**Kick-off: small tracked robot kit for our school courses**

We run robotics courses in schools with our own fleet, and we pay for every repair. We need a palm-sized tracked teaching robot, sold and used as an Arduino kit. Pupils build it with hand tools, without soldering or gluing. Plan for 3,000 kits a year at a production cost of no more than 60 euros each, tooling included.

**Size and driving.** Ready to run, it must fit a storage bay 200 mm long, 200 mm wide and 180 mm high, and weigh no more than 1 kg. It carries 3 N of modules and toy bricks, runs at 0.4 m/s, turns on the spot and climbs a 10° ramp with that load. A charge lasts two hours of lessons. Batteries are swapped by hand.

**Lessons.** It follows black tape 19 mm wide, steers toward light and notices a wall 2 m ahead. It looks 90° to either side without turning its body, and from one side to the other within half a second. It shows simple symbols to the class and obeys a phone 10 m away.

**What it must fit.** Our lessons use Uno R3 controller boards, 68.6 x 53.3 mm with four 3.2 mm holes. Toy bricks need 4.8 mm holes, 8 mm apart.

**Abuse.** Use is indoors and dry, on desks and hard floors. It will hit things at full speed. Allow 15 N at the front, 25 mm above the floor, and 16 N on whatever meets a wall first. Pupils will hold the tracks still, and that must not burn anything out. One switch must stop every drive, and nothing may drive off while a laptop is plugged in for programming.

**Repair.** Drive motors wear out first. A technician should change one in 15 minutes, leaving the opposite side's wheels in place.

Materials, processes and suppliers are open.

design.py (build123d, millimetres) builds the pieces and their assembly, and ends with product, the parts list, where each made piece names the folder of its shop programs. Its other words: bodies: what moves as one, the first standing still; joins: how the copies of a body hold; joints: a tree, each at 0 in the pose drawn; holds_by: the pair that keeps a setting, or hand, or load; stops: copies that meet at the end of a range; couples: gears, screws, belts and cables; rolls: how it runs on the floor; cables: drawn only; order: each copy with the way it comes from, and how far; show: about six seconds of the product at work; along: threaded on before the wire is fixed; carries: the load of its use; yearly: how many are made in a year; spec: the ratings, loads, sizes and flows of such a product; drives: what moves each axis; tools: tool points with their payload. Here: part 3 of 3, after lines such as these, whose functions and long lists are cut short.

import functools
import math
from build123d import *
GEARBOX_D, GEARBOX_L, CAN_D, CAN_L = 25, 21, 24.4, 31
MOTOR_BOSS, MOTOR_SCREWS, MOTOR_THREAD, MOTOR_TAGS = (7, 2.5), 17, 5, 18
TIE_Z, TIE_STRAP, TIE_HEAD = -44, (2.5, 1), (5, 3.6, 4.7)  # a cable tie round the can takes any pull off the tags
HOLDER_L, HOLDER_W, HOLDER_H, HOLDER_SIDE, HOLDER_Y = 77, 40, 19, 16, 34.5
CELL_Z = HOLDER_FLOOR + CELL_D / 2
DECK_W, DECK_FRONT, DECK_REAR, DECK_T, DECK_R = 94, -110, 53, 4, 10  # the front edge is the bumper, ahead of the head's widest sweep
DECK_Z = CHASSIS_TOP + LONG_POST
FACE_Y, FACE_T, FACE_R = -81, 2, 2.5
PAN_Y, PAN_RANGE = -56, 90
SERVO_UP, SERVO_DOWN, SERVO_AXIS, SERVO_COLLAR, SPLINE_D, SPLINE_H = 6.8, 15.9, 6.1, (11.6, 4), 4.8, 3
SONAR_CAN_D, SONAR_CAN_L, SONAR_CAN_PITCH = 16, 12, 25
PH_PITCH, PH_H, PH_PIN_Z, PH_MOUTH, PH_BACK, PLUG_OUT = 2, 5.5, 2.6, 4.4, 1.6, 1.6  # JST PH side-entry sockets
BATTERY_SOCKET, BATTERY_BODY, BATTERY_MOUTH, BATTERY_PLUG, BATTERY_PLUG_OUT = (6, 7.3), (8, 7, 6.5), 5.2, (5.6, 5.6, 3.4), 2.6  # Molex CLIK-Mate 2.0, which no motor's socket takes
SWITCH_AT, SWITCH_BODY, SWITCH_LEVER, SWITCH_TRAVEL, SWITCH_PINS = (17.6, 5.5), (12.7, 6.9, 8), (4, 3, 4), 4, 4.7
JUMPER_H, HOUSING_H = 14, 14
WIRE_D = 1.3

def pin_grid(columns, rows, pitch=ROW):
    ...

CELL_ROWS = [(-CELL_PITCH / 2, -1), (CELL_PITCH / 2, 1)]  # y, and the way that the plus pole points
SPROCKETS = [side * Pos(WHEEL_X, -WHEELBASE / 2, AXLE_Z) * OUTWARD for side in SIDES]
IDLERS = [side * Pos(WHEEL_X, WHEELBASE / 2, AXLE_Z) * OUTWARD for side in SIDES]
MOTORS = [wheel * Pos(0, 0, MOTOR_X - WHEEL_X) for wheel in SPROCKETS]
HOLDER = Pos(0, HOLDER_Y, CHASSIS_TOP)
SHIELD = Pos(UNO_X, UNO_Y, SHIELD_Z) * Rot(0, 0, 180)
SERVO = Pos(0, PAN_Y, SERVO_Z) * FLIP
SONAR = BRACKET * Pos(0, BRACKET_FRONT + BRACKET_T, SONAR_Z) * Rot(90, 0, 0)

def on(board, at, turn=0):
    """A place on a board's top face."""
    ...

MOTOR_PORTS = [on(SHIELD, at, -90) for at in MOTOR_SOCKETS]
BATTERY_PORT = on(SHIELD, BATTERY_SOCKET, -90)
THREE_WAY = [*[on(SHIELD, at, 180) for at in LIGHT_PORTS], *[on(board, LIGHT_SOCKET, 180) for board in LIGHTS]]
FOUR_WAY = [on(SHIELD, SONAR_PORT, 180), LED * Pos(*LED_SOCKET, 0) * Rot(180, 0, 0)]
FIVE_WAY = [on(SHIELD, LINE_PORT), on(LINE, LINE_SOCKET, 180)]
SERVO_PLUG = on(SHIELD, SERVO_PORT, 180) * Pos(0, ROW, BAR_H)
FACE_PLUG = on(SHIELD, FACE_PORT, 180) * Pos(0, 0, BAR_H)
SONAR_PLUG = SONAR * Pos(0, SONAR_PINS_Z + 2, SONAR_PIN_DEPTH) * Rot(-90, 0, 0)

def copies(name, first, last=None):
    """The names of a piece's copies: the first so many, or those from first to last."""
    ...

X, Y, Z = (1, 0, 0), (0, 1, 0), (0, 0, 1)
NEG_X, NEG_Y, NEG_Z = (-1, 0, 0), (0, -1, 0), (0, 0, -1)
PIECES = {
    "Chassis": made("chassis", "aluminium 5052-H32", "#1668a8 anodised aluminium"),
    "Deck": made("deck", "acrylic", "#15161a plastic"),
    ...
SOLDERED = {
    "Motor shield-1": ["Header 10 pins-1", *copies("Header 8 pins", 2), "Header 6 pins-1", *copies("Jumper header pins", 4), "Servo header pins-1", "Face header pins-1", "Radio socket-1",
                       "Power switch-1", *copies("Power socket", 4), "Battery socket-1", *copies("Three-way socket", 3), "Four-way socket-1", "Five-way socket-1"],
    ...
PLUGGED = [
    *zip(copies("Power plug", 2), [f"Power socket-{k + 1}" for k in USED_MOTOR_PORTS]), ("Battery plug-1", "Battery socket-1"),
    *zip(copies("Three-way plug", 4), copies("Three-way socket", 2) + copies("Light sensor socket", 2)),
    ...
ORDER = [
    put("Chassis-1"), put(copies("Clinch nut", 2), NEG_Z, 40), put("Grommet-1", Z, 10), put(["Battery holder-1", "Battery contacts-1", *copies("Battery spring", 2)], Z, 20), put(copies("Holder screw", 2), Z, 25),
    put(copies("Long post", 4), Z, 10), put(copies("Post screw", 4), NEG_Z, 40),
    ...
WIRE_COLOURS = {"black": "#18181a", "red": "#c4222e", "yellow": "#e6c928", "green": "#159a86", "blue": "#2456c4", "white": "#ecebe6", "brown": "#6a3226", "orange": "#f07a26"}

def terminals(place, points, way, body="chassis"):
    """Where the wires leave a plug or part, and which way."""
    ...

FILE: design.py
def ph_ends(place, ways):
    return terminals(place, [(x, -PH_MOUTH - PLUG_OUT, PH_PIN_Z) for x, _ in pin_grid(ways, 1, PH_PITCH)], NEG_Y)


def pin_ends(place, ways, body="chassis"):
    return terminals(place, [(x, 0, HOUSING_H) for x, _ in pin_grid(ways, 1)], Z, body)


def motor_tags(place):
    return terminals(place, [(-1, y, -GEARBOX_L - CAN_L - 2.5) for _, y in pin_grid(1, 2, MOTOR_TAGS)], NEG_X)

def under_tie(place):
    """From a motor's tags up over the end of its can, and along the can under the tie."""
    top, back = -CAN_D / 2 - WIRE_D / 2 - 0.1, -GEARBOX_L - CAN_L
    return [tuple((place * Pos(x, 0, z)).position) for x, z in ((top + 3.5, back - 4), (top - 0.2, back + 1), (top, TIE_Z - 3), (top, TIE_Z + 3))]


def lead(colours, first, way, last, lay=X):
    """Wires side by side, their colours in the direction of lay. A point of the way may add its body and a lay of its own."""
    def added(point, usual):
        return next((word for word in point[3:] if isinstance(word, type(usual))), usual)

    colours, wires = colours.split(), []
    first, last = [sorted(ends, key=lambda end: round(end[1].dot(Vector(added(beside, lay))), 1)) for ends, beside in ((first, way[0]), (last, way[-1]))]
    for k, colour in enumerate(colours):
        aside = (k - (len(colours) - 1) / 2) * WIRE_D
        bodies = [first[k][0], *[added(p, "chassis") for p in way], last[k][0]]
        points = [first[k][1], *[Vector(*p[:3]) + Vector(added(p, lay)) * aside for p in way], last[k][1]]
        headings = [first[k][2], *[(b - a).normalized() + (c - b).normalized() for a, b, c in zip(points, points[1:], points[2:])], -last[k][2]]
        through = [[body, [round(v, 2) for v in point], [round(v, 3) for v in heading.normalized()]] for body, point, heading in zip(bodies, points, headings)]
        wires.append({"d": WIRE_D, "finish": f"{WIRE_COLOURS[colour]} rubber", "through": through})
    return wires


# Rails. VBAT: two protected cells in series, 7.4 V, by the battery lead and its 4 A plug to the shield's 2 A resettable fuse and two 12 A transistors, back to back.
#   The slide switch works only their gates; off, they cut every drive, and they guard against reversed cells. No other supply reaches VBAT: the controller's VIN hangs on it by a diode.
#   It gives 1.4 A in a turn on the spot, and 3.6 A for some seconds if both tracks and the servo are stalled at once.
#   VBAT feeds the DRV8833 bridges, which limit each track motor to 1.5 A (0.18 N m, 1 W in the bridge): bridge A (D4, D6) by the left motor lead, bridge B (D2, D5) by the right one.
#   Each motor has a 0.75 A resettable fuse of its own, which ends a jam; the bridges report a fault on A3.
# VSERVO: the shield's step-down converter, 5 V, 2 A. It feeds the servo (D10 through 1k, 0.85 A stalled, servo lead), and by a diode holds up +5V when the cells run low.
# +5V: the controller's 5 V pin, so that the sensors also run from its USB lead with the switch off. It feeds the LED face (A4, A5, 0.15 A, face lead), the ultrasonic sensor (D12, D13, 15 mA, head lead),
#   the line sensor (D11, D7, D8, 60 mA, five-way lead), the light sensors (A1 left, A2 right, three-way leads), the radio (D0, D1, in its socket) and the infrared receiver (D3, on the shield).
# The robot has no brakes, encoders or stop button. The battery's wires are 22 AWG, the others 24 AWG.
CABLES = [
    *lead("red black", terminals(HOLDER, [(HOLDER_L / 2, y, CELL_Z) for y, _ in CELL_ROWS], (0.6, 0, 0.8)), [(43, 35, 73, NEG_Y), (46.5, 35.5, 81, X), (49, 36.5, 90), (47, 39.5, 111)],
          terminals(BATTERY_PORT, [(x, -BATTERY_MOUTH - BATTERY_PLUG_OUT, PH_PIN_Z) for x, _ in pin_grid(2, 1, PH_PITCH)], NEG_Y), Y),
    *lead("red black", motor_tags(MOTORS[0]), [*under_tie(MOTORS[0]), (1, -29, 43, NEG_X), (1.5, -14, 38.5, NEG_X), (1.5, -3.5, 42, NEG_X), (1.5, -2, 47.5, NEG_X), (2.5, -2, 54, NEG_X),
                                                (13, -1, 65), (33, 6, 77), (41, 8.5, 90.5), (43.5, 1, 98), (46, -2, 112)], ph_ends(MOTOR_PORTS[0], 2), Y),
    *lead("red black", motor_tags(MOTORS[1]), [*under_tie(MOTORS[1]), (-1, 29, 43, NEG_X), (1, 16, 38.5, NEG_X), (1.5, 5.5, 42, NEG_X), (1.5, 4, 47.5, NEG_X), (3, 3.5, 54, NEG_X),
                                                (15, 3, 62), (33, 12, 74), (41, 23, 90.5), (45, 26, 103), (45, 27.5, 114)], ph_ends(MOTOR_PORTS[3], 2), Y),
    *lead("black red yellow green blue", ph_ends(FIVE_WAY[1], 5), [(-0.5, -12, 15), (-0.5, -1, 28), (-0.5, 1, 42), (-0.5, 1, 53), (-3, 5, 67), (-2, 19, 80), (0, 22, 90.5), (0, 31, 97), (0, 46, 97), (0.3, 54.5, 109)], ph_ends(FIVE_WAY[0], 5)),
    *lead("red brown white black", ph_ends(FOUR_WAY[1], 4), [(0, -66, 57.5), (0, -50, 56.5), (-7, -27, 55.5), (-6, -16, 66), (-5, -17, 90.5), (-10, -14, 110), (-14, -3, 129), (-15, 10, 139), (-15, 27, 144), (-22, 35.5, 141)], pin_ends(FACE_PLUG, 4)),
    *lead("brown red orange", terminals(SERVO, [(x, SERVO_AXIS, 2.5 - SERVO_DOWN) for x, _ in pin_grid(3, 1, WIRE_D)], Y, "head"),
          [(0, -35, 121), (0, -26, 110), (1, -23, 90.5), (4, -20, 72), (-3, -12, 63, Y), (-11.5, -13, 72), (-11.5, -17.5, 90.5), (-15, -16, 112), (-18, -14, 138), (-17, -2, 147), (-16, 17, 149), (-22.5, 27, 142)], pin_ends(SERVO_PLUG, 3)),
    *lead("black green blue red", pin_ends(SONAR_PLUG, 4, "head"),
          [(0, -80.8, 151.6, "head", (1.9, 0, 0)), (0, -77.6, 152.9, "head", (1.7, 0, 0)), (0, -74.4, 151.6, "head", (1.4, 0, 0)), (0, -67, 141, "head"), (1, -54, 135, "head"), (9, -32, 124), (15, -15, 118.5)], ph_ends(FOUR_WAY[0], 4)),
    *lead("yellow red black", ph_ends(THREE_WAY[2], 3), [(34, -36, 96.5), (33.5, -32, 88, Y), (23, -28, 78, Y), (11, -23, 84, Y), (8, -22, 94), (5, -15, 112)], ph_ends(THREE_WAY[0], 3)),
    *lead("yellow red black", ph_ends(THREE_WAY[3], 3), [(-34, -36, 96.5), (-33.5, -32, 88, Y), (-23, -28, 78, Y), (-9, -23.5, 83, Y), (-4.5, -23, 94), (-4, -18, 108)], ph_ends(THREE_WAY[1], 3)),
]

WHEELS = {"left sprocket": SPROCKETS[0], "right sprocket": SPROCKETS[1], "left idler": IDLERS[0], "right idler": IDLERS[1]}

product = {
    "name": "Mini caterpillar tank robot, a tracked Arduino teaching kit",
    "yearly": 3000,
    "pieces": PIECES,
    "bodies": {
        "chassis": ["Chassis-1"],
        **{f"{side} sprocket": [f"{name}-{k}" for name in ("Motor shaft", "Coupler", "Set screw", "Inner sprocket", "Outer sprocket", "Sprocket screw")] for k, side in ((1, "left"), (2, "right"))},
        **{f"{side} idler": [f"{name}-{n}" for name in ("Idler half", "Idler tyre", "Bearing outer ring") for n in (2 * k - 1, 2 * k)] for k, side in ((1, "left"), (2, "right"))},
        "head": ["Head bracket-1", "Servo case-1", *copies("Servo screw", 2), *copies("Servo nut", 2), "Ultrasonic board-1", "Ultrasonic cans-1", *copies("Ultrasonic mesh", 2),
                 *copies("Ultrasonic screw", 4), *copies("Ultrasonic nut", 4), "Pin plug-2"],
        "switch lever": ["Power switch lever-1"],
    },
    "joins": [
        *[[f"Cell-{k}", "Battery holder-1", "snap"] for k in (1, 2)], ["Controller USB socket-1", "Controller board-1", "solder"],
        *[[name, "Line sensor board-1", "solder"] for name in copies("Line sensor nut", 2)],
        *[[name, "Chassis-1", "press"] for name in copies("Clinch nut", 2)], ["Grommet-1", "Chassis-1", "snap"], *[[f"Cable tie-{k}", f"Gear motor-{k}", "tie"] for k in (1, 2)],
        *[[f"Idler tyre-{k}", f"Idler half-{k}", "press"] for k in range(1, 5)], *[[f"Idler half-{k}", f"Idler half-{k + 1}", "glue"] for k in (1, 3)],
        *[[f"Bearing outer ring-{k}", f"Idler half-{k}", "press"] for k in range(1, 5)],
        *[[f"Peg-{k}", "Deck-1", "snap"] for k in range(1, 9)], *[[f"Bush-{k}", f"Peg-{k}", "press"] for k in range(1, 9)],
        *[[part, board, "solder"] for board, parts in SOLDERED.items() for part in parts],
        *[[plug, socket, "press"] for plug, socket in PLUGGED],  # held by their spring contacts, and pulled by hand
    ],
    "joints": [
        *[{"name": name, "type": "hinge", "on": "chassis", "moves": name, "at": list(place.position), "axis": list(X)} for name, place in WHEELS.items()],
        {"name": "head pan", "type": "hinge", "on": "chassis", "moves": "head", "at": list(SERVO.position), "axis": list(Z), "range": [-PAN_RANGE, PAN_RANGE]},
        {"name": "power switch", "type": "slide", "on": "chassis", "moves": "switch lever", "at": list(on(SHIELD, SWITCH_AT).position), "axis": list(NEG_X), "range": [0, SWITCH_TRAVEL],
         "holds_by": ["Power switch-1", "Power switch lever-1"]},
    ],
    "stops": [{"joint": "power switch", "at": at, "between": ["Power switch lever-1", "Power switch-1"]} for at in (0, SWITCH_TRAVEL)],
    "couples": [{"follows": f"{side} idler", "drive": f"{side} sprocket", "between": [f"Idler tyre-{tyre}", f"{ring} sprocket-{k}"], "belt": f"Track-{k}"}
                for k, side in ((1, "left"), (2, "right")) for ring, tyre in (("Outer", 2 * k - 1), ("Inner", 2 * k))],
    "drives": [
        *[{"joint": f"{side} sprocket", "by": [f"Gear motor-{k}", f"Motor shaft-{k}"], "rated": 0.07, "peak": 0.18, "speed": 900} for k, side in ((1, "left"), (2, "right"))],
        {"joint": "head pan", "by": ["Servo output-1", "Servo case-1"], "rated": 0.04, "peak": 0.13, "speed": 500},
    ],
    "cables": CABLES,
    "order": ORDER,
    "rolls": {"along": list(NEG_Y), "wheels": [[f"{side} sprocket", f"Outer sprocket-{k}"] for k, side in ((1, "left"), (2, "right"))]},
    "tools": [{"on": "Ultrasonic cans-1", "at": list((SONAR * Pos(0, 0, SONAR_CAN_L)).position), "payload_kg": 0}],  # the head carries only its sensor
    "carries": [{"on": ["Deck-1"], "newtons": 3}],  # extra modules and toy bricks
    "show": [
        {"light": True, "seconds": 0.4}, {"move": {"roll": 200}, "seconds": 1.6}, {"move": {"head pan": PAN_RANGE}, "seconds": 0.7}, {"move": {"head pan": -PAN_RANGE}, "seconds": 1.2},
        {"move": {"head pan": 0}, "seconds": 0.7}, {"move": {"roll": 0}, "seconds": 1.6},
    ],
    "spec": {"size": [176, 178, 163], "grams": 800, "volts": 7.4, "watts": 7, "run_hours": 2,
             "loads": [{"on": "Face plate-1", "newtons": 15, "way": list(Y), "at": [0, FACE_Y, 25]},  # it runs into a low obstacle at full speed
                       {"on": "Deck-1", "newtons": 16, "way": list(Y), "at": [0, DECK_FRONT, DECK_Z + DECK_T / 2]},  # or into a wall
                       *[{"joint": f"{side} sprocket", "newton_metres": 0.18} for side in ("left", "right")]]},
}
